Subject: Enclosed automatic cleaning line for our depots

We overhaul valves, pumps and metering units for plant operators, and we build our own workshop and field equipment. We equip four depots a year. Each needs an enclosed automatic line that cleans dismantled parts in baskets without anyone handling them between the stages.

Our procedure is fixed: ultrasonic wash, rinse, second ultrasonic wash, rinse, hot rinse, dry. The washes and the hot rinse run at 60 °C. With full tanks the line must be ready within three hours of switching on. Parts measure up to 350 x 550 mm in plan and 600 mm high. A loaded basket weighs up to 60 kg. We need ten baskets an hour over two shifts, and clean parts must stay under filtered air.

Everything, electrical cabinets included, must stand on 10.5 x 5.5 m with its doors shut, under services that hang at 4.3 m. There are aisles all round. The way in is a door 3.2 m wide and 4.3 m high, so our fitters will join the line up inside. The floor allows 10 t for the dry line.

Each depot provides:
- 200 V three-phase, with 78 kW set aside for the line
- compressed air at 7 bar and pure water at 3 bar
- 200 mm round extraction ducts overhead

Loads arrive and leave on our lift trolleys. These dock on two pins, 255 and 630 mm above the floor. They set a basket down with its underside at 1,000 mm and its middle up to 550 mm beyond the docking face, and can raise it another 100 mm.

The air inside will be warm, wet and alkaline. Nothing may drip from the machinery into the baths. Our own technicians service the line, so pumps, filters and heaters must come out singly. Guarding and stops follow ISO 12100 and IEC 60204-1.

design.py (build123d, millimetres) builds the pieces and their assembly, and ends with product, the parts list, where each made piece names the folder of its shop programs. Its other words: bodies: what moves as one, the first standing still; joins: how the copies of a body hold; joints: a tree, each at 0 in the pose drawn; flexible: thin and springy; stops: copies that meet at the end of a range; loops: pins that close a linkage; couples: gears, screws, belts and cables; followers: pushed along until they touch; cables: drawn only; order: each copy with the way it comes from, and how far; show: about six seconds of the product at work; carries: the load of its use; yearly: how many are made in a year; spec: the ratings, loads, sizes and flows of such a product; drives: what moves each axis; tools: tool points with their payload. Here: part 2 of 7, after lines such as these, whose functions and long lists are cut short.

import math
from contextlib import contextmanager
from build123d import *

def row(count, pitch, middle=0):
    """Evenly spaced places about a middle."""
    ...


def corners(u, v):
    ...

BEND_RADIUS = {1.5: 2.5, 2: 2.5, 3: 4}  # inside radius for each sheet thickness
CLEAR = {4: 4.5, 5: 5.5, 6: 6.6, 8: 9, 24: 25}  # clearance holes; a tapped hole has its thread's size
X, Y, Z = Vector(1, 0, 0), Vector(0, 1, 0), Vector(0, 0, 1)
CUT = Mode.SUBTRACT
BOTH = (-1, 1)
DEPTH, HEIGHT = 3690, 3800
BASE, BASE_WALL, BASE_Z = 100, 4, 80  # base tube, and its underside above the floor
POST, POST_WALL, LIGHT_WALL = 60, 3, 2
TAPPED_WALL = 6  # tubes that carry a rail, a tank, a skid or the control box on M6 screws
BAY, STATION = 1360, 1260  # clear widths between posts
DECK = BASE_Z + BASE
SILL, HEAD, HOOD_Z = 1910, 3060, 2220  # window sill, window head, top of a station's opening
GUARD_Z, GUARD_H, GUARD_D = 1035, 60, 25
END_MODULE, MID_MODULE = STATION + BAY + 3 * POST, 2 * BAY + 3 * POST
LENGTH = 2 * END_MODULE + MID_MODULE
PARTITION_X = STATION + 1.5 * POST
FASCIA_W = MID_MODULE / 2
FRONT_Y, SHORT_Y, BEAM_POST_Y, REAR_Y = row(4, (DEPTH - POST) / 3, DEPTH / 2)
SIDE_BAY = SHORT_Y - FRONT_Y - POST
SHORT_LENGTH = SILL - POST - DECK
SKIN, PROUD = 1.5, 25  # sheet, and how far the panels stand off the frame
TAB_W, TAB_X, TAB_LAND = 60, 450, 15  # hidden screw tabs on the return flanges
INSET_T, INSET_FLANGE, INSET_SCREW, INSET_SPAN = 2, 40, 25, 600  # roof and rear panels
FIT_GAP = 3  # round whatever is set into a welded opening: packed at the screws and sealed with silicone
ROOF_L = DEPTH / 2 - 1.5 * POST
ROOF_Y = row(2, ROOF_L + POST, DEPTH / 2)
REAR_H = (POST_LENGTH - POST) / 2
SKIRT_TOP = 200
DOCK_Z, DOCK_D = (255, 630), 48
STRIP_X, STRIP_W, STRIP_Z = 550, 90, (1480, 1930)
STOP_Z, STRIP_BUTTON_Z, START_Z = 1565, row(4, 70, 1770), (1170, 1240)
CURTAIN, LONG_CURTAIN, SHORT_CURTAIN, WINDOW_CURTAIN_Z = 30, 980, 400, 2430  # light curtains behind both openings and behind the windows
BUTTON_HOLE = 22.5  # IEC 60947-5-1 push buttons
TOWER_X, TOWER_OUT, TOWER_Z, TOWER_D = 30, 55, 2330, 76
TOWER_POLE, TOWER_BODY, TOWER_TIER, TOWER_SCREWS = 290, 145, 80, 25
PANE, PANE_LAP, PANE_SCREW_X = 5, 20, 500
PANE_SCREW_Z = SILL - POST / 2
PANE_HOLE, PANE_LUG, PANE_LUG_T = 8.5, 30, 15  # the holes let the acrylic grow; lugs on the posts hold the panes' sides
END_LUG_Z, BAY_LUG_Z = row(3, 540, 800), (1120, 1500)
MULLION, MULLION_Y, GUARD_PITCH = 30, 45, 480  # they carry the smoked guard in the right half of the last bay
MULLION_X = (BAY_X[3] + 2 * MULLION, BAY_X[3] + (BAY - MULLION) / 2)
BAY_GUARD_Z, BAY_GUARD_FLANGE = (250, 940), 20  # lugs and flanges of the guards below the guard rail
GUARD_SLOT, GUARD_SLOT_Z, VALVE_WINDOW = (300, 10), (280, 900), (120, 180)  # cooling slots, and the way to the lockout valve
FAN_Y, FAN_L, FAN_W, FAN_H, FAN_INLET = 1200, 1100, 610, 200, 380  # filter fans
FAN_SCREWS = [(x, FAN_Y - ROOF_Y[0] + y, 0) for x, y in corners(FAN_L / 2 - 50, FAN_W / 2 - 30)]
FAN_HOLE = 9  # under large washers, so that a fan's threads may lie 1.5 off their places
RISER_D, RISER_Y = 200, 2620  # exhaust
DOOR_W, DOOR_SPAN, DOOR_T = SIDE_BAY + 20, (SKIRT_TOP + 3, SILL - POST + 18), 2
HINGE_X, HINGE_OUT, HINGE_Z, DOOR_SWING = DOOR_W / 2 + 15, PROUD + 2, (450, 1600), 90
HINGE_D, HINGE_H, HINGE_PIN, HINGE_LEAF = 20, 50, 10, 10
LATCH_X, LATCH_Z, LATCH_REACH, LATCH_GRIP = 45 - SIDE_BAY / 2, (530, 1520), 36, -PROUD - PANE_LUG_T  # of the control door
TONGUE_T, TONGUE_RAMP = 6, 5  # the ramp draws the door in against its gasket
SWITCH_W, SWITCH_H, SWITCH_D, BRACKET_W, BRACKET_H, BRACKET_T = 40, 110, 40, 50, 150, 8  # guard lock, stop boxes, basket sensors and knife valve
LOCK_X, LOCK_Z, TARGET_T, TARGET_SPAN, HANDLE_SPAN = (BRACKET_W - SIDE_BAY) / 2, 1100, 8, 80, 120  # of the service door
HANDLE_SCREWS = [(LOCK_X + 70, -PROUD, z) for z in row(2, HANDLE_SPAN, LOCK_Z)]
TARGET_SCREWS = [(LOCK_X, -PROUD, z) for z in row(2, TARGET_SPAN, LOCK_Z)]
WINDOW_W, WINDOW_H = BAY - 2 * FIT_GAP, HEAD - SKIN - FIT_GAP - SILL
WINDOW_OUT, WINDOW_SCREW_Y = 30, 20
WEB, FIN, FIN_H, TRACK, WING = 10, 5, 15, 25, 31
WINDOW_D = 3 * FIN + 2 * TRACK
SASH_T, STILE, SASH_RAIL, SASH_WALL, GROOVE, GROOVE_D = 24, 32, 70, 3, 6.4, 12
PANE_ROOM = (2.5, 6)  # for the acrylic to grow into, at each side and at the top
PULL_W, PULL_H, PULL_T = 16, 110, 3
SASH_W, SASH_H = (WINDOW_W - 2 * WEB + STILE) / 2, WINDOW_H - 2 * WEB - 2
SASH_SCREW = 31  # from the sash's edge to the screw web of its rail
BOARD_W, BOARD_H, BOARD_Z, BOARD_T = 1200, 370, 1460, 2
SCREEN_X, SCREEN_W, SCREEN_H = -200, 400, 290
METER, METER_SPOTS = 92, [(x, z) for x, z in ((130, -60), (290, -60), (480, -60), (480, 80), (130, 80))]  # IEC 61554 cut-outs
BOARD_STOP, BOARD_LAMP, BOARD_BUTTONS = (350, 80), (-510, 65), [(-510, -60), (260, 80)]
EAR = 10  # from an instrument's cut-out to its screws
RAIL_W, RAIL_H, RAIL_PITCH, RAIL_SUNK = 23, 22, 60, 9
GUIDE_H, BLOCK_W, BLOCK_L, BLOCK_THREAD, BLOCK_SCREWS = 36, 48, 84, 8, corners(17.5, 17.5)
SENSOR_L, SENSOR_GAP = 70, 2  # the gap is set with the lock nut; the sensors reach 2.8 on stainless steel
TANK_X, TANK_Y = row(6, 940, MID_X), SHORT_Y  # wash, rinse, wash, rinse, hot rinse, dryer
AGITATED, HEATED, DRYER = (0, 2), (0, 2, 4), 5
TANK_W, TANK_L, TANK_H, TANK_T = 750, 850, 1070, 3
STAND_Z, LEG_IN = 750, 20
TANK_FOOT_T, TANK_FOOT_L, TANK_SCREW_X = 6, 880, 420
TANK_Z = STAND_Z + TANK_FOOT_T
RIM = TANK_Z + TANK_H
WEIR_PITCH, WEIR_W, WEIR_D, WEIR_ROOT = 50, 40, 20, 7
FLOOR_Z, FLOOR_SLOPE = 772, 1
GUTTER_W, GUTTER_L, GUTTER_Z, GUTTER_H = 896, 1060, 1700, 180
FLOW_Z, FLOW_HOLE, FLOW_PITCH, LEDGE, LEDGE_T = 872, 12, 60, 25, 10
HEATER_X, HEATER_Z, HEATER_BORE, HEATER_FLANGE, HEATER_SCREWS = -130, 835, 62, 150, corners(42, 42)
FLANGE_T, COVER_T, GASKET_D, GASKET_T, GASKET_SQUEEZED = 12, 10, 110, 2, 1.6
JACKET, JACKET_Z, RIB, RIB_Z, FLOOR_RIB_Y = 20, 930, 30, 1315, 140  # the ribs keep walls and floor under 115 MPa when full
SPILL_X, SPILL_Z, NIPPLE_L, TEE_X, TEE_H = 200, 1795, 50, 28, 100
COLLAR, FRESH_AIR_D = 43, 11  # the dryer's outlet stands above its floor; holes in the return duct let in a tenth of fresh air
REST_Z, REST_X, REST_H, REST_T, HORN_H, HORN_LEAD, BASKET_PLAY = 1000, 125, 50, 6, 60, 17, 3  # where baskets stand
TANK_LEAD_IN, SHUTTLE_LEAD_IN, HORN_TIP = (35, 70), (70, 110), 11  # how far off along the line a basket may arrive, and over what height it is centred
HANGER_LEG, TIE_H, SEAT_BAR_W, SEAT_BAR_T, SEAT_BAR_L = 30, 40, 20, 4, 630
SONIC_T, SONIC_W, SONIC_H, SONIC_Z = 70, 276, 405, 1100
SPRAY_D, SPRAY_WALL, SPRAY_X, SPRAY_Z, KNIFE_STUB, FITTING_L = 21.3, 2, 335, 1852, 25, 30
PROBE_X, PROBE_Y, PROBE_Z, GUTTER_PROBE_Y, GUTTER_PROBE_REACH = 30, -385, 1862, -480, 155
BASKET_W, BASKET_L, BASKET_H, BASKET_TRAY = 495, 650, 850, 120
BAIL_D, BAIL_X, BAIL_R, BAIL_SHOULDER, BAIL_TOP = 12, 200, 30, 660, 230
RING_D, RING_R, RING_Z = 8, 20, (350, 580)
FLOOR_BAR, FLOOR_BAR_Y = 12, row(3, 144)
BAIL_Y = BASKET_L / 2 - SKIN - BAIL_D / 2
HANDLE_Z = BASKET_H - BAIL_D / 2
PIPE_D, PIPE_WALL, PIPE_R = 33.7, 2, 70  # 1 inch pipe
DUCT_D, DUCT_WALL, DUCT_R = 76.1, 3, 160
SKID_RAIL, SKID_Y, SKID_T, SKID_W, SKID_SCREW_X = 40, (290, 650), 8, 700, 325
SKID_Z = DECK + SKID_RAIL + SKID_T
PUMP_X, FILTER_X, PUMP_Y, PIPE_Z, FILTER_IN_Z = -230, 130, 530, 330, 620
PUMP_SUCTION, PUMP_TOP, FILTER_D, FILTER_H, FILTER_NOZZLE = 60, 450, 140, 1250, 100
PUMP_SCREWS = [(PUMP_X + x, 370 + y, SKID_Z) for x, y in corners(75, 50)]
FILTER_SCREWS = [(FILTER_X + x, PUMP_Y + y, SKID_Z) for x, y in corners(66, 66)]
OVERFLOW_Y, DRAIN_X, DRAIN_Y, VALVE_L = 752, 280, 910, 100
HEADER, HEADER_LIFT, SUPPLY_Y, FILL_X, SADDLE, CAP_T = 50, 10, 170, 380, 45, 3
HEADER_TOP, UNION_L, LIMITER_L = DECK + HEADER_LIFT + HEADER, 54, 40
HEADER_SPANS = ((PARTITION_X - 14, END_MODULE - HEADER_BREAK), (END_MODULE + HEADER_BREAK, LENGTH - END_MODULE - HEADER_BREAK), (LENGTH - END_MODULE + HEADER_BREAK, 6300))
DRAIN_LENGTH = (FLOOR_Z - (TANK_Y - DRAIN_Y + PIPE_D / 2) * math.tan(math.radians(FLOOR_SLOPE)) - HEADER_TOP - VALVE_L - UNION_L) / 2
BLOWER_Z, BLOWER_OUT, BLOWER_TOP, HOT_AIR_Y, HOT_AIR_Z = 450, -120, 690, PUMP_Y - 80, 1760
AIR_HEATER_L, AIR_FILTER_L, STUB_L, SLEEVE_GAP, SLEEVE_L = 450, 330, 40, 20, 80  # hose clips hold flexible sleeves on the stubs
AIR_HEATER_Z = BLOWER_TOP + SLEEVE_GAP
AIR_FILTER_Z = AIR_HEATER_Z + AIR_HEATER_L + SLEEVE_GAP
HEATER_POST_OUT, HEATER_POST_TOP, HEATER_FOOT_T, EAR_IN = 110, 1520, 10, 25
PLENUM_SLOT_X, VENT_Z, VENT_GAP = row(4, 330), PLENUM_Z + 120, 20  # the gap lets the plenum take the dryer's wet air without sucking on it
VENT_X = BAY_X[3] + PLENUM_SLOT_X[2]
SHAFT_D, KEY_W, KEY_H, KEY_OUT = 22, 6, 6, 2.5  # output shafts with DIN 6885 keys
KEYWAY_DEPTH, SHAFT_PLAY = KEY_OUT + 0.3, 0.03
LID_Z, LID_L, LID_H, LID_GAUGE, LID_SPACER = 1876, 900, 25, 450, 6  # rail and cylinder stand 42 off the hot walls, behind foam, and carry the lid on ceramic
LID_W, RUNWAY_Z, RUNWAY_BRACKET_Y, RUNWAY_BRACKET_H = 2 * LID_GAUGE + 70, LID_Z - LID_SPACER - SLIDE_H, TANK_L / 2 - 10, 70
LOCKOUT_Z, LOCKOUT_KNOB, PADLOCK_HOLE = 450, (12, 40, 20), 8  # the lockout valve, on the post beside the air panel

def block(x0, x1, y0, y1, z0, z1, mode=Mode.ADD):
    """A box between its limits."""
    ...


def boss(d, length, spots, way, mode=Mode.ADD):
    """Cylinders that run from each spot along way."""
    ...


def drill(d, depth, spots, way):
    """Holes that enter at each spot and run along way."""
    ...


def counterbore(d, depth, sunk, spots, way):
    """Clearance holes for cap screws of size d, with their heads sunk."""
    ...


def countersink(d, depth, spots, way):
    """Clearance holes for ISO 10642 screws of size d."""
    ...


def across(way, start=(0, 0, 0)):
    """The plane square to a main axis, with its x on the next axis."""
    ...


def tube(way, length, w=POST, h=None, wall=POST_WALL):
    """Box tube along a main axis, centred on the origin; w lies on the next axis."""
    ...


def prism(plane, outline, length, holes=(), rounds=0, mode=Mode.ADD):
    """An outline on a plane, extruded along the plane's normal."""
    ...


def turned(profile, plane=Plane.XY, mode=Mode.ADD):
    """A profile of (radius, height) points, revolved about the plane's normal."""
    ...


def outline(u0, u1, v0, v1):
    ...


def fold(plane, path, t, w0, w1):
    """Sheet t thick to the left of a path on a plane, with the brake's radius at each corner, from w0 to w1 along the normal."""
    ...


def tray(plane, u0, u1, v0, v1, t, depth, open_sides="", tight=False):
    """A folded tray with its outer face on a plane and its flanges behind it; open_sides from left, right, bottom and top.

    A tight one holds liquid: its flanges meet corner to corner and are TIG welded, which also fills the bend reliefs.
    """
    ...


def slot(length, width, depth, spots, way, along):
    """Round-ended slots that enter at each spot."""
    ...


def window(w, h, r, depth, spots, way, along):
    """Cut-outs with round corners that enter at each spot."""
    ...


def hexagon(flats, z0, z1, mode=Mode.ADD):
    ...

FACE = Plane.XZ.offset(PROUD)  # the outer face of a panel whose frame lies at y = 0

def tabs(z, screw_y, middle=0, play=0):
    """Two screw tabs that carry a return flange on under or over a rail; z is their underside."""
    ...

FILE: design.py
def make_button_strip():
    with BuildPart() as strip:
        prism(Plane.XZ, outline(-STRIP_W / 2, STRIP_W / 2, *STRIP_Z), SKIN, rounds=5)
        drill(BUTTON_HOLE, SKIN, [(0, 0, z) for z in (STOP_Z, *STRIP_BUTTON_Z)], -Y)
    return strip.part


def make_front_skirt():
    with BuildPart() as skirt:
        tray(FACE, -FASCIA_W / 2, FASCIA_W / 2, BASE_Z - SKIN, SKIRT_TOP, SKIN, PROUD, "left right")
        tabs(BASE_Z - SKIN, BASE / 2)
    return skirt.part


def make_end_skirt():
    with BuildPart() as skirt:
        tray(FACE, -DEPTH / 4, DEPTH / 4, BASE_Z - SKIN, SKIRT_TOP, SKIN, PROUD, "left right")
        tabs(BASE_Z - SKIN, BASE / 2)
    return skirt.part


def make_lower_end_panel():
    # an end panel is wider than the laser's sheet: two halves, butt-welded and repolished
    with BuildPart() as panel:
        tray(FACE, -DEPTH / 4, DEPTH / 4, SILL, HEAD, SKIN, PROUD, "top")
        tabs(SILL, POST / 2)
    return panel.part


def make_upper_end_panel():
    with BuildPart() as panel:
        tray(FACE, -DEPTH / 4, DEPTH / 4, HEAD, HEIGHT + SKIN, SKIN, PROUD, "bottom")
        tabs(HEIGHT, POST / 2)
    return panel.part


def inset_panel(width, length):
    """A tray that sits flush in an opening of this size, screwed through slots in its side flanges."""
    u, v = width / 2 - FIT_GAP, length / 2 - FIT_GAP
    tray(Plane.XY, -u, u, -v, v, INSET_T, INSET_FLANGE)
    slot(CLEAR[5] + 2 * FIT_GAP, CLEAR[5], width, [(-width / 2, s * INSET_SPAN, -INSET_SCREW) for s in BOTH], X, Y)


def make_fan_roof(width):
    with BuildPart() as panel:
        inset_panel(width, ROOF_L)
        drill(FAN_INLET, INSET_T, [(0, FAN_Y - ROOF_Y[0], 0)], -Z)
        drill(FAN_HOLE, INSET_T, FAN_SCREWS, -Z)
    return panel.part


def make_duct_roof():
    with BuildPart() as panel:
        inset_panel(BAY, ROOF_L)
        drill(RISER_D + 4 * FIT_GAP, INSET_T, [(0, RISER_Y - ROOF_Y[1], 0)], -Z)
    return panel.part


def make_plain_roof():
    with BuildPart() as panel:
        inset_panel(STATION, ROOF_L)
    return panel.part


def make_rear_panel(width):
    with BuildPart() as panel:
        inset_panel(width, REAR_H)
    return panel.part


def make_filter_fan():
    y = FAN_Y - ROOF_Y[0]
    with BuildPart() as fan:
        block(-FAN_L / 2, FAN_L / 2, y - FAN_W / 2, y + FAN_W / 2, -FAN_H, 0)
        drill(FAN_INLET - 20, 60, [(0, y, 0)], -Z)
        boss(130, 50, [(0, y, -60)], Z)
        window(FAN_L - 50, FAN_W - 50, 5, 8, [(0, y, -FAN_H)], Z, X)
        drill(6, 15, FAN_SCREWS, -Z)
    return fan.part


def side_screws(width, heights):
    return [(s * (width - PANE_LUG) / 2, 0, z) for s in BOTH for z in heights]


def pane_screws(width, heights):
    return [(s * PANE_SCREW_X, 0, PANE_SCREW_Z) for s in BOTH] + side_screws(width, heights)


def lower_pane(width, bottom, thick, heights):
    """A fixed guard that stands on a rail in front of the posts, screwed under the sill and down both sides."""
    prism(Plane.XZ, outline(-width / 2 - PANE_LAP, width / 2 + PANE_LAP, bottom, PANE_SCREW_Z + PANE_LAP), thick, rounds=3)
    drill(PANE_HOLE, thick, pane_screws(width, heights), -Y)


def make_pane_lug():
    with BuildPart() as lug:
        block(-PANE_LUG / 2, PANE_LUG / 2, 0, PANE_LUG_T, -PANE_LUG / 2, PANE_LUG / 2)
        drill(5, PANE_LUG_T, [(0, 0, 0)], Y)
    return lug.part


def make_bay_pane():
    with BuildPart() as pane:
        lower_pane(BAY, GUARD_Z + GUARD_H / 2, PANE, BAY_LUG_Z)
    return pane.part


def make_bay_guard(valve):
    """Stands on the front skirt, with its flanges forward; the first one leaves the lockout valve in reach."""
    with BuildPart() as guard:
        tray(Plane((0, 0, 0), x_dir=-X, z_dir=Y), -BAY / 2 - PANE_LAP, BAY / 2 + PANE_LAP, SKIRT_TOP, GUARD_Z - GUARD_H / 2 - FIT_GAP, INSET_T, BAY_GUARD_FLANGE)
        drill(PANE_HOLE, INSET_T, side_screws(BAY, BAY_GUARD_Z), -Y)
        slot(*GUARD_SLOT, INSET_T, [(x, 0, z) for x in row(3, 400) for middle in GUARD_SLOT_Z for z in row(5, 25, middle)], -Y, X)
        if valve:
            window(*VALVE_WINDOW, 10, INSET_T, [(VALVE_WINDOW[0] / 2 + 10 - BAY / 2, 0, LOCKOUT_Z + 10)], -Y, X)
    return guard.part


GUARD_SCREWS = [(x, -PANE, z) for x in row(2, MULLION_X[1] - MULLION_X[0]) for z in row(4, GUARD_PITCH)]


def make_smoked_guard():
    with BuildPart() as pane:
        prism(Plane.XZ, corners((MULLION_X[1] - MULLION_X[0] + MULLION) / 2 - 3, SHORT_LENGTH / 2 - 25), PANE, rounds=3)
        drill(CLEAR[6], PANE, GUARD_SCREWS, Y)
    return pane.part


def make_end_pane():
    with BuildPart() as pane:
        lower_pane(SIDE_BAY, SKIRT_TOP, PANE, END_LUG_Z)
    return pane.part


# ================================================================ Doors: built like the panes, with their hinges at +x


def door_leaf():
    tray(FACE, -DOOR_W / 2, DOOR_W / 2, *DOOR_SPAN, DOOR_T, PROUD, tight=True)


def make_service_door():
    """The way in to the walkway."""
    with BuildPart() as door:
        door_leaf()
        drill(CLEAR[5], DOOR_T, HANDLE_SCREWS + TARGET_SCREWS, Y)
    return door.part


def make_hinge_pin():
    """The fixed half of a lift-off hinge; its leaf is welded to the post."""
    with BuildPart() as half:
        turned([(0, -HINGE_H), (HINGE_D / 2, -HINGE_H), (HINGE_D / 2, 0), (HINGE_PIN / 2 - 0.05, 0), (HINGE_PIN / 2 - 0.05, 33), (HINGE_PIN / 2 - 2, 35), (0, 35)])
        block(-HINGE_LEAF / 2, HINGE_LEAF / 2, 0, HINGE_OUT, -HINGE_H, 0)
    return half.part


def make_hinge_knuckle():
    """Its lug meets the fixed leaf when the door stands square to the wall."""
    side = HINGE_LEAF / 2
    with BuildPart() as half:
        boss(HINGE_D, HINGE_H, [(0, 0, 0)], Z)
        block(DOOR_W / 2 - HINGE_X, 0, 4, 16, 0, HINGE_H)
        block(0, 18, -side - 6, -side, 1, 20)
        block(11, 18, -side - 6, -side, -15, 1)
        drill(HINGE_PIN, 40, [(0, 0, 0)], Z)
    return half.part


def make_door_handle():
    with BuildPart() as handle:
        bent([(0, 0, -HANDLE_SPAN / 2), (0, -40, -HANDLE_SPAN / 2), (0, -40, HANDLE_SPAN / 2), (0, 0, HANDLE_SPAN / 2)], 18, round_section(12))
        drill(5, 12, [(0, 0, z) for z in row(2, HANDLE_SPAN)], -Y)
    return handle.part


def make_lock_target():
    with BuildPart() as target:
        prism(Plane.XZ.offset(-TARGET_T), corners(SWITCH_W / 2, SWITCH_H / 2), TARGET_T, rounds=3)
        drill(5, TARGET_T, [(0, 0, z) for z in row(2, TARGET_SPAN)], Y)
    return target.part


def make_switch_bracket():
    """Welded to a post, for a unit with two ears."""
    with BuildPart() as bracket:
        block(-BRACKET_W / 2, BRACKET_W / 2, 0, BRACKET_T, -BRACKET_H / 2, BRACKET_H / 2)
        drill(5, BRACKET_T, ears(SWITCH_H), Y)
    return bracket.part


def make_stop_box():
    with BuildPart() as box:
        add(make_switchgear(SWITCH_W, SWITCH_H, SWITCH_D))
        turned([(0, 0), (10, 0), (10, 12), (20, 14), (20, 21), (12, 27), (0, 28)], Plane((0, -SWITCH_D, 0), z_dir=-Y))
    return box.part


def make_latch_body():
    """Its flange lies on the door's face at z = 0; two pegs at its tail allow a quarter turn."""
    with BuildPart() as body:
        turned([(5, -18), (11, -18), (11, 0), (14, 0), (14, 3), (12, 5), (5, 5)])
        block(-10, -8.2, -4, -1.5, -22, -18)
        block(1.5, 4, 8.2, 10, -22, -18)
    return body.part


def make_latch_spindle():
    tail = LATCH_GRIP - TONGUE_T + 0.2
    with BuildPart() as spindle:
        turned([(0, LATCH_GRIP), (8, LATCH_GRIP), (8, -18), (4.95, -18), (4.95, 5), (7, 5), (7, 7), (0, 7)])
        block(-4, 4, -4, 4, 7, 13)
        block(-4, 4, -4, 4, tail, LATCH_GRIP)
        block(-10, 0, -1.5, 1.5, -22, -18.2)
        drill(5, 12, [(0, 0, tail)], Z)
    return spindle.part


def make_latch_cam():
    """It points to -x, and is bevelled to ride up behind a lug."""
    back, edge = LATCH_GRIP - TONGUE_T, LATCH_GRIP - TONGUE_RAMP
    with BuildPart() as cam:
        prism(Plane.YZ.offset(-LATCH_REACH), [(-13, back), (13, back), (13, edge), (5, LATCH_GRIP), (-5, LATCH_GRIP), (-13, edge)], LATCH_REACH + 10)
        block(-4.03, 4.03, -4.03, 4.03, back, LATCH_GRIP, CUT)
    return cam.part


# ================================================================ Sliding windows

TRACK_Y = [FIN + TRACK / 2 - WINDOW_OUT, 2 * FIN + 1.5 * TRACK - WINDOW_OUT]


def make_window_track():
    """Sill, and turned over, head: two tracks between three fins."""
    front, top = -WINDOW_OUT, WEB + FIN_H
    comb = [p for y in TRACK_Y[::-1] for p in ((y + TRACK / 2, top), (y + TRACK / 2, WEB), (y - TRACK / 2, WEB), (y - TRACK / 2, top))]
    half = WINDOW_W / 2 - WEB
    with BuildPart() as track:
        prism(across(X, (-half, 0, 0)), [(front, 0), (front + WINDOW_D, 0), (front + WINDOW_D, top), *comb, (front, top)], 2 * half)
        drill(5, WEB, [(s * TAB_X, WINDOW_SCREW_Y, 0) for s in BOTH], Z)
        for s in BOTH:
            drill(4, 20, [(s * half, TRACK_Y[1], WEB / 2)], X * -s)
    return track.part


def make_window_jamb():
    """Its wing covers half of the post."""
    front = -WINDOW_OUT
    with BuildPart() as jamb:
        prism(across(Z, (0, 0, -WINDOW_H / 2)), [(WEB, front), (WEB, front + WINDOW_D), (0, front + WINDOW_D), (0, front + FIN), (FIN - WING, front + FIN), (FIN - WING, 0), (-WING, 0), (-WING, front)], WINDOW_H)
        countersink(4, WEB, [(0, TRACK_Y[1], s * (WINDOW_H - WEB) / 2) for s in BOTH], X)
    return jamb.part


def glazing_bar(height):
    """Outline of a sash member, across and up, with the pane's groove at the top."""
    return [(-SASH_T / 2, 0), (SASH_T / 2, 0), (SASH_T / 2, height), (GROOVE / 2, height), (GROOVE / 2, height - GROOVE_D), (-GROOVE / 2, height - GROOVE_D), (-GROOVE / 2, height), (-SASH_T / 2, height)]


def make_sash_rail():
    half, inside = SASH_W / 2 - STILE, SASH_T / 2 - SASH_WALL
    voids = [outline(-inside, inside, SASH_WALL, SASH_SCREW - 4), outline(-inside, inside, SASH_SCREW + 4, SASH_RAIL - GROOVE_D - SASH_WALL)]
    with BuildPart() as rail:
        prism(across(X, (-half, 0, 0)), glazing_bar(SASH_RAIL), 2 * half, voids)
        for s in BOTH:
            drill(4, 18, [(s * half, 0, SASH_SCREW)], X * -s)
    return rail.part


def make_sash_stile():
    inside = SASH_T / 2 - SASH_WALL
    with BuildPart() as stile:
        prism(across(Z, (0, 0, -SASH_H / 2)), [(v, u) for u, v in glazing_bar(STILE)], SASH_H, [outline(SASH_WALL + 1, STILE - GROOVE_D - SASH_WALL, -inside, inside)])
        countersink(4, STILE, [(0, 0, s * (SASH_H / 2 - SASH_SCREW)) for s in BOTH], X)
    return stile.part


def make_sash_pane():
    with BuildPart() as pane:
        prism(Plane.XZ.offset(-PANE / 2), corners(SASH_W / 2 - STILE + GROOVE_D - PANE_ROOM[0], SASH_H / 2 - SASH_RAIL + GROOVE_D - PANE_ROOM[1] / 2), PANE)
    return pane.part


def make_sash_pull():
    with BuildPart() as pull:
        prism(Plane.XZ, corners(PULL_W / 2, PULL_H / 2), PULL_T, rounds=3)
        window(PULL_W - 5, PULL_H - 20, 3, PULL_T - 1, [(0, -PULL_T, 0)], Y, X)
    return pull.part


# ================================================================ Instruments, buttons and signal towers


def instrument_ears(w, spot=(0, 0, 0)):
    return [Vector(spot) + X * s * (w / 2 + EAR) for s in BOTH]


def instrument_hole(w, h, spot, thick):
    window(w, h, 1, thick, [spot], Y, X)
    drill(CLEAR[4], thick, instrument_ears(w, spot), Y)


def make_instrument(w, h, depth):
    """A panel instrument: its face stands through a cut-out, its flange lies behind the sheet at y = 0."""
    with BuildPart() as unit:
        block(-w / 2 - 2 * EAR, w / 2 + 2 * EAR, 0, 12, -h / 2 - 4, h / 2 + 4)
        block(1 - w / 2, w / 2 - 1, -8, depth, 1 - h / 2, h / 2 - 1)
        window(0.84 * w, 0.76 * h, 2, 1.5, [(0, -8, 0)], Y, X)
        drill(4, 12, instrument_ears(w), Y)
    return unit.part


def make_instrument_wall():
    with BuildPart() as wall:
        lower_pane(BAY, GUARD_Z + GUARD_H / 2, BOARD_T, BAY_LUG_Z)
        window(BOARD_W - 30, BOARD_H - 30, 10, BOARD_T, [(0, 0, BOARD_Z)], -Y, X)
    return wall.part


def make_instrument_panel():
    with BuildPart() as panel:
        tray(Plane.XZ, -BOARD_W / 2, BOARD_W / 2, -BOARD_H / 2, BOARD_H / 2, SKIN, PROUD)
        instrument_hole(SCREEN_W, SCREEN_H, (SCREEN_X, 0, 0), SKIN)
        for x, z in METER_SPOTS:
            instrument_hole(METER, METER, (x, 0, z), SKIN)
        drill(BUTTON_HOLE, SKIN, [(x, 0, z) for x, z in (BOARD_STOP, BOARD_LAMP, *BOARD_BUTTONS)], Y)
    return panel.part


def make_light_curtain(length):
    """A sender or a receiver, with its foot on y = 0."""
    with BuildPart() as bar:
        block(-CURTAIN / 2, CURTAIN / 2, 0, 3, -length / 2 - 18, length / 2 + 18)
        prism(Plane.XY.offset(-length / 2), outline(-CURTAIN / 2, CURTAIN / 2, 0, CURTAIN), length, rounds=2)
        drill(CLEAR[5], 3, ears(length), Y)
    return bar.part


def make_push_button():
    with BuildPart() as button:
        turned([(0, -42), (9, -42), (9, -18), (11, -18), (11, 0), (15, 0), (15, 9), (12, 10), (12, 13), (0, 13)])
    return button.part


def make_stop_button():
    with BuildPart() as button:
        turned([(0, -42), (9, -42), (9, -18), (11, -18), (11, 0), (15, 0), (15, 10), (10, 10), (10, 18), (26, 20), (26, 27), (16, 33), (0, 34)])
    return button.part


def make_dock_socket():
    """Its tail bears on a leg behind the panel, which takes the trolley's knock."""
    with BuildPart() as socket:
        turned([(0, -PROUD), (DOCK_D / 2, -PROUD), (DOCK_D / 2, 0), (36, 0), (36, 10), (32, 14), (24, 14), (14, -16), (0, -16)])
    return socket.part


TOWER_BRACKET_SCREWS = [(0, TOWER_OUT, s * TOWER_SCREWS) for s in BOTH]


def make_tower_pole():
    with BuildPart() as pole:
        boss(72, 12, [(0, TOWER_OUT, 0)], -Y)
        boss(44, TOWER_OUT + 20, [(0, TOWER_OUT, 0)], -Y)
        boss(25, TOWER_POLE, [(0, 0, 0)], Z)
        drill(5, 10, TOWER_BRACKET_SCREWS, -Y)
    return pole.part


def make_tower_body():
    with BuildPart() as body:
        turned([(0, 0), (20, 0), (TOWER_D / 2, 15), (TOWER_D / 2, TOWER_BODY), (0, TOWER_BODY)])
    return body.part


def make_tower_lens():
    with BuildPart() as lens:
        turned([(0, 0), (TOWER_D / 2 - 2, 0), (TOWER_D / 2, 3), (TOWER_D / 2, TOWER_TIER - 3), (TOWER_D / 2 - 2, TOWER_TIER), (0, TOWER_TIER)])
    return lens.part


# ================================================================ Profile guides


def rail_holes(length):
    return row(int((length - 20) // RAIL_PITCH), RAIL_PITCH)


def rail_screws(length):
    """Every second hole of a rail takes a screw."""
    return rail_holes(length)[::2]


def rail_outline(play):
    half, waist, top = RAIL_W / 2 + play, RAIL_W / 2 - 2.5 + play, RAIL_H + play
    right = [(half, 0), (half, 8 + play), (waist, 10.5 + play), (waist, 14 - play), (half, 16.5 - play), (half, top)]
    return right + [(-u, v) for u, v in right[::-1]]


def make_rail(length):
    """Along x, seated on z = 0."""
    with BuildPart() as rail:
        prism(across(X, (-length / 2, 0, 0)), rail_outline(0), length)
        counterbore(6, RAIL_H, RAIL_SUNK, [(x, 0, RAIL_H) for x in rail_holes(length)], -Z)
    return rail.part


BLOCK_HOLES = [(x, y, GUIDE_H) for x, y in BLOCK_SCREWS]


def make_guide_block():
    with BuildPart() as carriage:
        block(-BLOCK_L / 2, BLOCK_L / 2, -BLOCK_W / 2, BLOCK_W / 2, 5.5, GUIDE_H - 1.5)
        block(-29, 29, -BLOCK_W / 2, BLOCK_W / 2, 5.5, GUIDE_H)
        prism(across(X, (-BLOCK_L / 2, 0, 0)), rail_outline(0.03), BLOCK_L, mode=CUT)
        drill(6, BLOCK_THREAD, BLOCK_HOLES, -Z)
    return carriage.part


def make_sensor():
    """An M12 x 1 barrel sensor; its face is at z = 0 and its plug above."""
    with BuildPart() as sensor:
        turned([(0, 0), (6, 0), (6, 58), (5, 58), (5, SENSOR_L), (0, SENSOR_L)])
    return sensor.part


def keyed_bore(start, way, length, toward, d=SHAFT_D, width=KEY_W, depth=KEYWAY_DEPTH):
    """A bore with its keyway."""
    drill(d, length, [start], way)
    prism(Plane(start, x_dir=toward, z_dir=way), outline(0, d / 2 + depth, -width / 2, width / 2), length, mode=CUT)


# ================================================================ Stands and tanks

STAND_START = PARTITION_X + LEG_IN - POST / 2


def line_rail(size, middle, screw_x):
    """A rail under the tanks, of the middle module or of an end one, tapped where something stands on it."""
    x0, x1 = (END_MODULE, LENGTH - END_MODULE) if middle else (STAND_START, END_MODULE)
    tube(X, x1 - x0, size, wall=TAPPED_WALL)
    drill(6, TAPPED_WALL, [(x - (x0 + x1) / 2, 0, size / 2) for tank in TANK_X for x in row(2, 2 * screw_x, tank) if x0 < x < x1], -Z)


def make_stand_rail(middle):
    with BuildPart() as rail:
        line_rail(POST, middle, TANK_SCREW_X)
    return rail.part


def make_skid_rail(middle):
    with BuildPart() as rail:
        line_rail(SKID_RAIL, middle, SKID_SCREW_X)
    return rail.part


def make_stand_leg():
    with BuildPart() as leg:
        tube(Z, STAND_Z - POST - DECK)
    return leg.part


def make_tank_foot():
    with BuildPart() as foot:
        prism(Plane.XY, corners(TANK_FOOT_L / 2, POST / 2), TANK_FOOT_T, rounds=4)
        drill(CLEAR[6], TANK_FOOT_T, [(s * TANK_SCREW_X, 0, 0) for s in BOTH], Z)
    return foot.part


WALL_X, WALL_Y = TANK_W / 2 + TANK_T, TANK_L / 2 + TANK_T


def half_wall(top):
    """The front and the right wall in one; turned round, the rear and the left."""
    fold(Plane.XY, [(-WALL_X, -WALL_Y), (WALL_X, -WALL_Y), (WALL_X, TANK_L / 2)], TANK_T, TANK_Z, top)


def weir_teeth():
    for plane, count in ((Plane.XZ.offset(TANK_L / 2), 14), (Plane.YZ.offset(TANK_W / 2), 16)):
        with BuildSketch(plane) as notches:
            with Locations((0, RIM)), GridLocations(WEIR_PITCH, 0, count, 1):
                Polygon((-WEIR_W / 2, 0), (-WEIR_ROOT / 2, -WEIR_D), (WEIR_ROOT / 2, -WEIR_D), (WEIR_W / 2, 0), align=None)
        extrude(notches.sketch, TANK_T, dir=plane.z_dir, mode=CUT)


def make_tank_front():
    with BuildPart() as wall:
        half_wall(RIM)
        weir_teeth()
        drill(HEATER_BORE, TANK_T, [(HEATER_X, -WALL_Y, HEATER_Z)], Y)
    return wall.part


def make_tank_rear():
    with BuildPart() as wall:
        half_wall(RIM)
        weir_teeth()
    return wall.part


def tank_plan(half_x, half_y, radius):
    """The tank's section: round where the walls are bent, square where they are welded."""
    with BuildSketch() as plan:
        Rectangle(2 * half_x, 2 * half_y)
        fillet([v for v in plan.vertices() if v.X * v.Y < 0], radius)
    return plan.sketch


def make_tank_floor():
    with BuildPart() as floor:
        extrude(tank_plan(TANK_W / 2, TANK_L / 2 - 0.02, BEND_RADIUS[TANK_T] + 0.2), TANK_T)
        drill(PIPE_D - 2 * PIPE_WALL, TANK_T, [(FILTER_X, 0, 0), (DRAIN_X, DRAIN_Y - TANK_Y, 0)], Z)
    return floor.part


def make_baffle(width, length, height):
    """Spreads the flow from a floor inlet, breaks the vortex over a gutter's outlet, or keeps drips out of the dryer's."""
    with BuildPart() as baffle:
        fold(Plane.XZ, [(width / 2, 0), (width / 2, height), (-width / 2, height), (-width / 2, 0)], 2, -length / 2, length / 2)
    return baffle.part


def make_rib(span):
    with BuildPart() as rib:
        tube(X, span - 2, RIB)
    return rib.part


def make_ledge():
    with BuildPart() as ledge:
        Box(LEDGE, TANK_L - 2 * LEDGE, LEDGE_T)
    return ledge.part


def make_flow_plate():
    with BuildPart() as plate:
        with BuildSketch():
            RectangleRounded(TANK_W - 4, TANK_L - 4, 10)
            with GridLocations(FLOW_PITCH, FLOW_PITCH, 11, 13):
                Circle(FLOW_HOLE / 2, mode=CUT)
        extrude(amount=2)
    return plate.part


def make_gutter():
    """The overflow collar round all four weirs."""
    with BuildPart() as gutter:
        tray(Plane((0, 0, GUTTER_Z), x_dir=X, z_dir=-Z), -GUTTER_W / 2, GUTTER_W / 2, -GUTTER_L / 2, GUTTER_L / 2, 2, GUTTER_H, tight=True)
        extrude(Pos(0, 0, GUTTER_Z) * tank_plan(WALL_X + 0.1, WALL_Y + 0.1, BEND_RADIUS[TANK_T] + TANK_T), 2, mode=CUT)
        drill(PIPE_D - 2 * PIPE_WALL, 2, [(PUMP_X, OVERFLOW_Y - TANK_Y, GUTTER_Z)], Z)
        drill(PIPE_D + 0.1, 2, [(SPILL_X, OVERFLOW_Y - TANK_Y, GUTTER_Z)], Z)
        drill(SPRAY_D - 2 * SPRAY_WALL, 2, [(s * SPRAY_X, -GUTTER_L / 2, SPRAY_Z) for s in BOTH], Y)
    return gutter.part


def make_spray_bar(length, hole, count, pitch):
    with BuildPart() as bar:
        boss(SPRAY_D, length, [(0, -length / 2, 0)], Y)
        drill(SPRAY_D - 2 * SPRAY_WALL, length, [(0, -length / 2, 0)], Y)
        drill(hole, SPRAY_D / 2, [(SPRAY_D / 2, y, 0) for y in row(count, pitch)], -X)
    return bar.part


def cradle(end, bottom):
    """Outline of a bar that a basket stands on, with a horn at each end to lead it in."""
    seat = BASKET_L / 2 + BASKET_PLAY
    right = [(end, bottom), (end, REST_Z + HORN_H), (seat + HORN_LEAD, REST_Z + HORN_H), (seat, REST_Z)]
    return right + [(-u, v) for u, v in right[::-1]]


def make_basket_rest():
    with BuildPart() as rest:
        prism(Plane.YZ.offset(-REST_T / 2), cradle(TANK_L / 2, REST_Z - REST_H), REST_T)
    return rest.part


def make_rest_hanger():
    """A basket rest that hangs in the weirs' notches; two make a frame, which lifts out so that the flow plate can follow."""
    side, root, seat = TANK_L / 2 - 3, RIM - WEIR_D, BASKET_L / 2 + BASKET_PLAY
    claw, top = WALL_Y + 3, root + 40
    right = [(side, REST_Z - REST_H), (side, root), (claw, root), (claw, root - 15), (claw + 14, root - 15), (claw + 14, top), (side - HANGER_LEG, top), (side - HANGER_LEG, REST_Z + HORN_H),
             (seat + HORN_LEAD, REST_Z + HORN_H), (seat - HORN_LEAD * SEAT_BAR_T / HORN_H, REST_Z - SEAT_BAR_T)]
    with BuildPart() as hanger:
        prism(Plane.YZ.offset(-REST_T / 2), right + [(-u, v) for u, v in right[::-1]], REST_T, rounds=2)
    return hanger.part


def make_seat_bar():
    """It lies on a hanger's edge, and the basket stands on it."""
    with BuildPart() as bar:
        Box(SEAT_BAR_W, SEAT_BAR_L, SEAT_BAR_T)
    return bar.part


def make_rest_tie():
    with BuildPart() as tie:
        Box(2 * REST_X - REST_T, REST_T, TIE_H)
    return tie.part


def make_basket_guide(bottom, lead, rise):
    """A wing beside a rest, a tine or a cradle, which centres the basket along the line."""
    root, seat = REST_X + REST_T / 2, BASKET_W / 2 + BASKET_PLAY
    tip = seat + lead + HORN_TIP
    with BuildPart() as wing:
        prism(Plane.XZ.offset(-REST_T / 2), [(root, bottom), (seat + 2 * HORN_TIP, bottom), (tip, REST_Z + rise - 2 * HORN_TIP), (tip, REST_Z + rise), (seat + lead, REST_Z + rise), (seat, REST_Z), (seat, REST_Z - 4), (root, REST_Z - 4)], REST_T)
    return wing.part


def heater_disc(thick, bore, screw):
    boss(HEATER_FLANGE, thick, [(0, 0, 0)], Z)
    if bore:
        drill(bore, thick, [(0, 0, 0)], Z)
    drill(screw, thick, [(x, y, 0) for x, y in HEATER_SCREWS], Z)


def make_heater_flange():
    """Seal-welded round its bore as well as outside, so that no liquid reaches its threads."""
    with BuildPart() as flange:
        heater_disc(FLANGE_T, HEATER_BORE, 8)
    return flange.part


def make_heater_gasket():
    """A ring that the four screws centre, squeezed by a fifth."""
    with BuildPart() as gasket:
        extrude(round_section(GASKET_D, (GASKET_D - HEATER_BORE) / 2), GASKET_T)
    return gasket.part


def make_blank_flange():
    with BuildPart() as flange:
        heater_disc(COVER_T, 0, CLEAR[8])
    return flange.part


def make_heater():
    with BuildPart() as heater:
        heater_disc(COVER_T, 0, CLEAR[8])
        boss(88, 120, [(0, 0, 0)], Z)
        boss(12, 740, [(p.position.X, p.position.Y, 0) for p in PolarLocations(22, 6)], -Z)
        boss(58, 6, [(0, 0, -734)], -Z)
    return heater.part


def make_transducer():
    """An immersible box that stands on the flow plate beside the wall at x = 0, steadied by a hook over the weir; its lead runs up a riser tube."""
    with BuildPart() as box:
        prism(Plane.YZ.offset(-SONIC_T), outline(-SONIC_W / 2, SONIC_W / 2, SONIC_Z, SONIC_Z + SONIC_H), SONIC_T, rounds=12)
        prism(Plane.XZ.offset(-40), [(0, SONIC_Z + SONIC_H), (0, RIM + 2), (TANK_T + 1, RIM + 2), (TANK_T + 1, RIM - 50), (TANK_T + 4, RIM - 50), (TANK_T + 4, RIM + 5), (-3, RIM + 5), (-3, SONIC_Z + SONIC_H)], 80)
        for y in row(2, SONIC_W - 60):
            block(-SONIC_T, -3, y - 10, y + 10, FLOW_Z + 2, SONIC_Z)
        boss(20, RIM + 30 - SONIC_Z - SONIC_H, [(-25, 0, SONIC_Z + SONIC_H)], Z)
    return box.part


def make_probe_bracket():
    with BuildPart() as bracket:
        prism(Plane.XY, outline(-2 * PROBE_X, 2 * PROBE_X, 2 - GUTTER_L / 2, PROBE_Y + 25), 6, rounds=2)
        drill(12, 6, [(s * PROBE_X, PROBE_Y, 0) for s in BOTH] + [(0, GUTTER_PROBE_Y, 0)], Z)
    return bracket.part


def make_probe(reach):
    with BuildPart() as probe:
        turned([(0, -reach), (4, -reach), (4, -12), (6, -12), (6, 0), (9, 0), (9, 20), (19, 20), (19, 60), (0, 60)])
        hexagon(19, 0, 10)
    return probe.part


def make_jacket(width, height=RIB_Z - RIB / 2 - JACKET_Z):
    """Closed-cell EPDM foam, which soaks nothing up and bears 150 C; one strip lies below the rib and one above."""
    with BuildPart() as foam:
        block(-width / 2, width / 2, -JACKET, 0, 0, height)
    return foam.part


# ================================================================ Baskets


def bent(path, radius, section):
    """Sweeps a section along a path with round corners."""
    with BuildLine() as line:
        FilletPolyline(*path, radius=radius)
    way = (Vector(path[1]) - Vector(path[0])).normalized()
    sweep(across(way, path[0]) * section, line.wire())


def round_section(d, wall=0):
    with BuildSketch() as section:
        Circle(d / 2)
        if wall:
            Circle(d / 2 - wall, mode=CUT)
    return section.sketch


BAIL_PATH = [(0, -BAIL_Y, 10), (0, -BAIL_Y, BAIL_SHOULDER), (0, -BAIL_TOP, HANDLE_Z), (0, BAIL_TOP, HANDLE_Z), (0, BAIL_Y, BAIL_SHOULDER), (0, BAIL_Y, 10)]
RING_X, RING_Y = (BASKET_W - RING_D) / 2, BAIL_Y + (BAIL_D + RING_D) / 2
RING_PATH = [(0.5, -RING_Y, 0), (RING_X, -RING_Y, 0), (RING_X, RING_Y, 0), (-RING_X, RING_Y, 0), (-RING_X, -RING_Y, 0), (-0.5, -RING_Y, 0)]


def make_basket_tray():
    with BuildPart() as basket:
        tray(Plane((0, 0, 0), x_dir=X, z_dir=-Z), -BASKET_W / 2, BASKET_W / 2, -BASKET_L / 2, BASKET_L / 2, SKIN, BASKET_TRAY)
        window(65, 60, 4, SKIN, [(x, y, 0) for x in row(5, 80) for y in row(8, 72)], Z, X)
        window(65, 70, 4, BASKET_L, [(x, -BASKET_L / 2, BASKET_TRAY / 2) for x in row(4, 85)], Y, X)
        window(65, 70, 4, BASKET_W, [(-BASKET_W / 2, y, BASKET_TRAY / 2) for y in row(7, 85)], X, Y)
    return basket.part


def make_basket_bar():
    """Three of these carry the work across the open floor."""
    with BuildPart() as bar:
        block(4.5 - BASKET_W / 2, BASKET_W / 2 - 4.5, -FLOOR_BAR / 2, FLOOR_BAR / 2, 0, FLOOR_BAR)
    return bar.part


def make_basket_bail():
    with BuildPart() as bail:
        bent(BAIL_PATH, BAIL_R, round_section(BAIL_D))
    return bail.part


def make_basket_ring():
    with BuildPart() as ring:
        bent(RING_PATH, RING_R, round_section(RING_D))
    return ring.part

# ================================================================ Plumbing

SUCTION_PATH = [(PUMP_X, OVERFLOW_Y, GUTTER_Z - UNION_L), (PUMP_X, OVERFLOW_Y, PIPE_Z), (PUMP_X, PUMP_Y + PUMP_SUCTION, PIPE_Z)]
DELIVERY_PATH = [(PUMP_X, PUMP_Y, PUMP_TOP), (PUMP_X, PUMP_Y, FILTER_IN_Z), (FILTER_X - FILTER_NOZZLE, PUMP_Y, FILTER_IN_Z)]
RETURN_PATH = [(FILTER_X, PUMP_Y + FILTER_NOZZLE + VALVE_L, PIPE_Z), (FILTER_X, TANK_Y, PIPE_Z), (FILTER_X, TANK_Y, FLOOR_Z - 0.3 - UNION_L)]
HOT_AIR_PATH = [(BLOWER_OUT, HOT_AIR_Y, AIR_FILTER_Z + AIR_FILTER_L + SLEEVE_GAP), (BLOWER_OUT, HOT_AIR_Y, HOT_AIR_Z), (BLOWER_OUT, TANK_Y - WALL_Y, HOT_AIR_Z)]
SPILL_PATH = [(SPILL_X, OVERFLOW_Y, GUTTER_Z - UNION_L), (SPILL_X, OVERFLOW_Y, PIPE_Z + DRAIN_Y - OVERFLOW_Y), (SPILL_X, DRAIN_Y, PIPE_Z), (SPILL_X, DRAIN_Y, HEADER_TOP)]
RETURN_AIR_PATH = [(PUMP_X, TANK_Y, FLOOR_Z + COLLAR), (PUMP_X, TANK_Y, BLOWER_Z), (PUMP_X, PUMP_Y + PUMP_SUCTION + SLEEVE_GAP, BLOWER_Z)]


def make_pipe(path):
    with BuildPart() as pipe:
        bent(path, PIPE_R, round_section(PIPE_D, PIPE_WALL))
    return pipe.part


def make_air_duct(path, inlets=0):
    with BuildPart() as duct:
        bent(path, DUCT_R, round_section(DUCT_D, DUCT_WALL))
        if inlets:
            drill(FRESH_AIR_D, DUCT_D / 2, [(PUMP_X + DUCT_D / 2, y, BLOWER_Z) for y in row(inlets, 25, OVERFLOW_Y)], -X)
    return duct.part


def make_drain_pipe(length=DRAIN_LENGTH):
    with BuildPart() as pipe:
        extrude(round_section(PIPE_D, PIPE_WALL), length)
    return pipe.part


def make_union():
    """Two weld ends and the nut that draws their cones together, drawn as one."""
    with BuildPart() as union:
        boss(PIPE_D, UNION_L, [(0, 0, 0)], Z)
        hexagon(50, 15, UNION_L - 15)
        drill(PIPE_D - 2 * PIPE_WALL, UNION_L, [(0, 0, 0)], Z)
    return union.part


def make_flow_limiter():
    r, bore = PIPE_D / 2, PIPE_D / 2 - PIPE_WALL
    with BuildPart() as limiter:
        turned([(bore, 0), (r, 0), (r, 10), (21, 12), (21, LIMITER_L - 12), (r, LIMITER_L - 10), (r, LIMITER_L), (bore, LIMITER_L), (bore, 23), (2.5, 23), (2.5, 17), (bore, 17)])
    return limiter.part


def make_skid():
    with BuildPart() as skid:
        prism(Plane.XY.offset(SKID_Z - SKID_T), outline(-SKID_W / 2, SKID_W / 2, SKID_Y[0] - 30, SKID_Y[1] + 30), SKID_T, rounds=10)
        drill(CLEAR[6], SKID_T, [(s * SKID_SCREW_X, y, SKID_Z) for s in BOTH for y in SKID_Y], -Z)
        drill(8, SKID_T, PUMP_SCREWS + FILTER_SCREWS, -Z)
    return skid.part


def motor_on_feet(z, y1):
    """A small finned induction motor on the skid, with its terminal box on top."""
    block(PUMP_X - 90, PUMP_X + 90, 305, 435, SKID_Z, SKID_Z + 10)
    block(PUMP_X - 40, PUMP_X + 40, 315, 425, SKID_Z, z - 30)
    turned([(0, 0), (45, 0), (62, 15), (62, 60), (57, 60), (57, y1 - 250), (62, y1 - 250), (62, y1 - 230), (0, y1 - 230)], Plane((PUMP_X, 230, z), z_dir=Y))
    block(PUMP_X - 40, PUMP_X + 40, 300, 380, z + 40, z + 100)
    drill(CLEAR[8], 10, PUMP_SCREWS, Z)


def make_pump():
    with BuildPart() as pump:
        motor_on_feet(PIPE_Z, PUMP_Y - 30)
        turned([(0, -35), (88, -35), (88, 15), (70, 30), (PIPE_D / 2, 30), (PIPE_D / 2, PUMP_SUCTION), (0, PUMP_SUCTION)], Plane((PUMP_X, PUMP_Y, PIPE_Z), z_dir=Y))
        boss(PIPE_D, PUMP_TOP - PIPE_Z, [(PUMP_X, PUMP_Y, PIPE_Z)], Z)
        drill(PIPE_D - 2 * PIPE_WALL, PUMP_TOP - PIPE_Z, [(PUMP_X, PUMP_Y, PIPE_Z)], Z)
        drill(PIPE_D - 2 * PIPE_WALL - 1, PUMP_SUCTION + 20, [(PUMP_X, PUMP_Y - 20, PIPE_Z)], Y)
    return pump.part


def make_filter():
    r, top = FILTER_D / 2, FILTER_H
    with BuildPart() as housing:
        turned([(0, 0), (110, 0), (110, 10), (r, 10), (r, top - 130), (r + 14, top - 125), (r + 14, top - 100), (r, top - 95), (r, top - 40), (r - 20, top - 10), (12, top), (12, top + 40), (0, top + 40)], Plane((FILTER_X, PUMP_Y, SKID_Z)))
        boss(63, 28, [(FILTER_X, PUMP_Y - 14, SKID_Z + top + 65)], Y)
        for z, way in ((FILTER_IN_Z, -X), (PIPE_Z, Y)):
            boss(PIPE_D, FILTER_NOZZLE, [(FILTER_X, PUMP_Y, z)], way)
            drill(PIPE_D - 2 * PIPE_WALL, FILTER_NOZZLE, [(FILTER_X, PUMP_Y, z)], way)
        drill(FILTER_D - 6, top - 200, [(FILTER_X, PUMP_Y, SKID_Z + 60)], Z)
        drill(CLEAR[8], 10, FILTER_SCREWS, Z)
    return housing.part


def make_valve():
    """Flow along z, the air actuator toward +x."""
    with BuildPart() as valve:
        turned([(0, 0), (PIPE_D / 2, 0), (PIPE_D / 2, 22), (28, 28), (28, VALVE_L - 28), (PIPE_D / 2, VALVE_L - 22), (PIPE_D / 2, VALVE_L), (0, VALVE_L)])
        turned([(0, 0), (14, 0), (14, 50), (36, 55), (36, 115), (28, 125), (0, 125)], Plane((0, 0, VALVE_L / 2), z_dir=X))
        drill(PIPE_D - 2 * PIPE_WALL, VALVE_L, [(0, 0, 0)], Z)
    return valve.part


def make_header(module, *branches):
    x0, x1 = HEADER_SPANS[module]
    with BuildPart() as header:
        tube(X, x1 - x0, HEADER, wall=LIGHT_WALL)
        drill(25, LIGHT_WALL, [(x + branch - (x0 + x1) / 2, 0, HEADER / 2) for x in TANK_X[:DRYER] for branch in branches if x0 < x + branch < x1], -Z)
    return header.part


def make_header_cap(bore):
    with BuildPart() as cap:
        prism(Plane.YZ, corners(HEADER / 2, HEADER / 2), CAP_T, rounds=3)
        if bore:
            drill(bore, CAP_T, [(0, 0, 0)], X)
    return cap.part


def make_hose_tail():
    with BuildPart() as tail:
        turned([(12.5, 0), (17, 0), (17, 15), (16, 15), (16, 30), (17, 30), (16, 40), (17, 40), (15, 55), (12.5, 55)])
    return tail.part


def make_hose_nipple():
    with BuildPart() as nipple:
        turned([(7, 0), (22, 0), (22, 3), (8.5, 3), (8.5, 15), (12, 15), (12, 30), (8.5, 30), (9, 38), (8, NIPPLE_L), (7, NIPPLE_L)])
    return nipple.part


def make_hose_tee():
    with BuildPart() as tee:
        boss(PIPE_D, 30, [(0, 0, 0)], Z)
        block(-TEE_X - 15, TEE_X + 15, -20, 20, 25, 55)
        boss(18, TEE_H - 55, [(s * TEE_X, 0, 55) for s in BOTH], Z)
        drill(PIPE_D - 2 * PIPE_WALL, 45, [(0, 0, 0)], Z)
        block(-TEE_X - 8, TEE_X + 8, -8, 8, 32, 48, CUT)
        drill(14, TEE_H - 40, [(s * TEE_X, 0, 40) for s in BOTH], Z)
    return tee.part


def make_saddle():
    """Welded under a header, which it lifts so that the unions clear the base."""
    with BuildPart() as saddle:
        block(-15, 15, -SADDLE - 12, SADDLE + 12, 0, HEADER_LIFT)
        drill(CLEAR[6], HEADER_LIFT, [(0, s * SADDLE, 0) for s in BOTH], Z)
    return saddle.part


# ================================================================ Dryer and exhaust


def make_dryer_front():
    with BuildPart() as wall:
        half_wall(LID_Z - 4)
        drill(DUCT_D - 2 * DUCT_WALL, TANK_T, [(BLOWER_OUT, -WALL_Y, HOT_AIR_Z)], Y)
        drill(SPRAY_D + 0.2, TANK_T, [(s * SPRAY_X, -WALL_Y, RIM) for s in BOTH], Y)
    return wall.part


def make_air_fitting():
    with BuildPart() as fitting:
        turned([(5, 0), (SPRAY_D / 2, 0), (SPRAY_D / 2, 10), (10, 12), (10, FITTING_L - 3), (8.5, FITTING_L - 3), (8.5, FITTING_L), (5, FITTING_L)])
    return fitting.part


def make_knife_socket():
    with BuildPart() as socket:
        boss(45, TANK_T, [(0, 0, 0)], Y)
        drill(SPRAY_D + 0.1, TANK_T, [(0, 0, 0)], Y)
    return socket.part


def make_dryer_rear():
    with BuildPart() as wall:
        half_wall(LID_Z - 4)
        drill(DUCT_D - 2 * DUCT_WALL, TANK_T, [(TANK_X[DRYER] - VENT_X, -WALL_Y, VENT_Z)], Y)
    return wall.part


def make_dryer_floor():
    with BuildPart() as floor:
        extrude(tank_plan(TANK_W / 2, TANK_L / 2 - 0.02, BEND_RADIUS[TANK_T] + 0.2), TANK_T)
        drill(DUCT_D + 0.15, TANK_T, [(PUMP_X, 0, 0)], Z)
        drill(SPRAY_D - 2 * SPRAY_WALL, TANK_T, [(DRAIN_X, DRAIN_Y - TANK_Y, 0)], Z)
    return floor.part


def make_blower():
    y = HOT_AIR_Y
    with BuildPart() as blower:
        motor_on_feet(BLOWER_Z, y)
        boss(340, 70, [(PUMP_X, y - 10, BLOWER_Z)], Y)
        boss(DUCT_D + 10, BLOWER_TOP - STUB_L - BLOWER_Z, [(BLOWER_OUT, y, BLOWER_Z)], Z)
        boss(DUCT_D, BLOWER_TOP - BLOWER_Z, [(BLOWER_OUT, y, BLOWER_Z)], Z)
        boss(DUCT_D, PUMP_Y + PUMP_SUCTION - y, [(PUMP_X, y, BLOWER_Z)], Y)
        drill(310, 50, [(PUMP_X, y, BLOWER_Z)], Y)
        drill(DUCT_D - 2 * DUCT_WALL, BLOWER_TOP - BLOWER_Z - 10, [(BLOWER_OUT, y, BLOWER_TOP)], -Z)
        drill(DUCT_D - 2 * DUCT_WALL, PUMP_Y + PUMP_SUCTION - y, [(PUMP_X, y, BLOWER_Z)], Y)
    return blower.part


def duct_ears(length, z=0):
    return [(HEATER_POST_OUT - 3, 0, z + v) for v in (EAR_IN, length - EAR_IN)]


def duct_unit(radius, length):
    """A housing in the upright duct, with a stub at each end, a terminal box in front and a foot toward +x."""
    r, bore = DUCT_D / 2, DUCT_D / 2 - DUCT_WALL
    block(radius - 10, HEATER_POST_OUT, -20, 20, 2 * STUB_L, length - 2 * STUB_L)
    block(HEATER_POST_OUT - 3, HEATER_POST_OUT, -20, 20, 10, length - 10)
    turned([(bore, 0), (r, 0), (r, STUB_L), (radius, 2 * STUB_L), (radius, length - 2 * STUB_L), (r, length - STUB_L), (r, length), (bore, length)])
    block(-45, 45, -radius - 60, 20 - radius, 110, 230)
    drill(CLEAR[6], 3, duct_ears(length), X)


def make_air_heater():
    with BuildPart() as heater:
        duct_unit(75, AIR_HEATER_L)
    return heater.part


def make_air_filter():
    """It takes the heater's scale and the dust of the fresh air out before they reach the work."""
    with BuildPart() as housing:
        duct_unit(100, AIR_FILTER_L)
    return housing.part


def make_heater_post():
    low = SKID_Z + HEATER_FOOT_T
    with BuildPart() as post:
        tube(Z, HEATER_POST_TOP - low, wall=TAPPED_WALL)
        drill(6, TAPPED_WALL, [(-POST / 2, 0, z - (HEATER_POST_TOP + low) / 2) for _, _, z in duct_ears(AIR_HEATER_L, AIR_HEATER_Z) + duct_ears(AIR_FILTER_L, AIR_FILTER_Z)], X)
    return post.part


def make_heater_foot():
    """It takes a filter's place on the skid."""
    with BuildPart() as foot:
        prism(Plane.XY.offset(SKID_Z), outline(BLOWER_OUT + HEATER_POST_OUT - 10, FILTER_X + 85, HOT_AIR_Y - 40, PUMP_Y + 85), HEATER_FOOT_T, rounds=8)
        drill(CLEAR[8], HEATER_FOOT_T, FILTER_SCREWS, Z)
    return foot.part


def make_vent_pipe():
    with BuildPart() as pipe:
        extrude(across(Y) * round_section(DUCT_D, DUCT_WALL), BEAM_POST_Y - POST / 2 - VENT_GAP - TANK_Y - WALL_Y)
    return pipe.part


def make_runway_bracket():
    """Near a corner of the dryer, under a tube of the lid's slide."""
    tip, low = LID_GAUGE + POST / 2, RUNWAY_Z - RUNWAY_BRACKET_H
    with BuildPart() as bracket:
        prism(Plane.XZ.offset(-REST_T / 2), [(WALL_X, low), (WALL_X + 15, low), (tip, RUNWAY_Z - 15), (tip, RUNWAY_Z), (WALL_X, RUNWAY_Z)], REST_T)
    return bracket.part
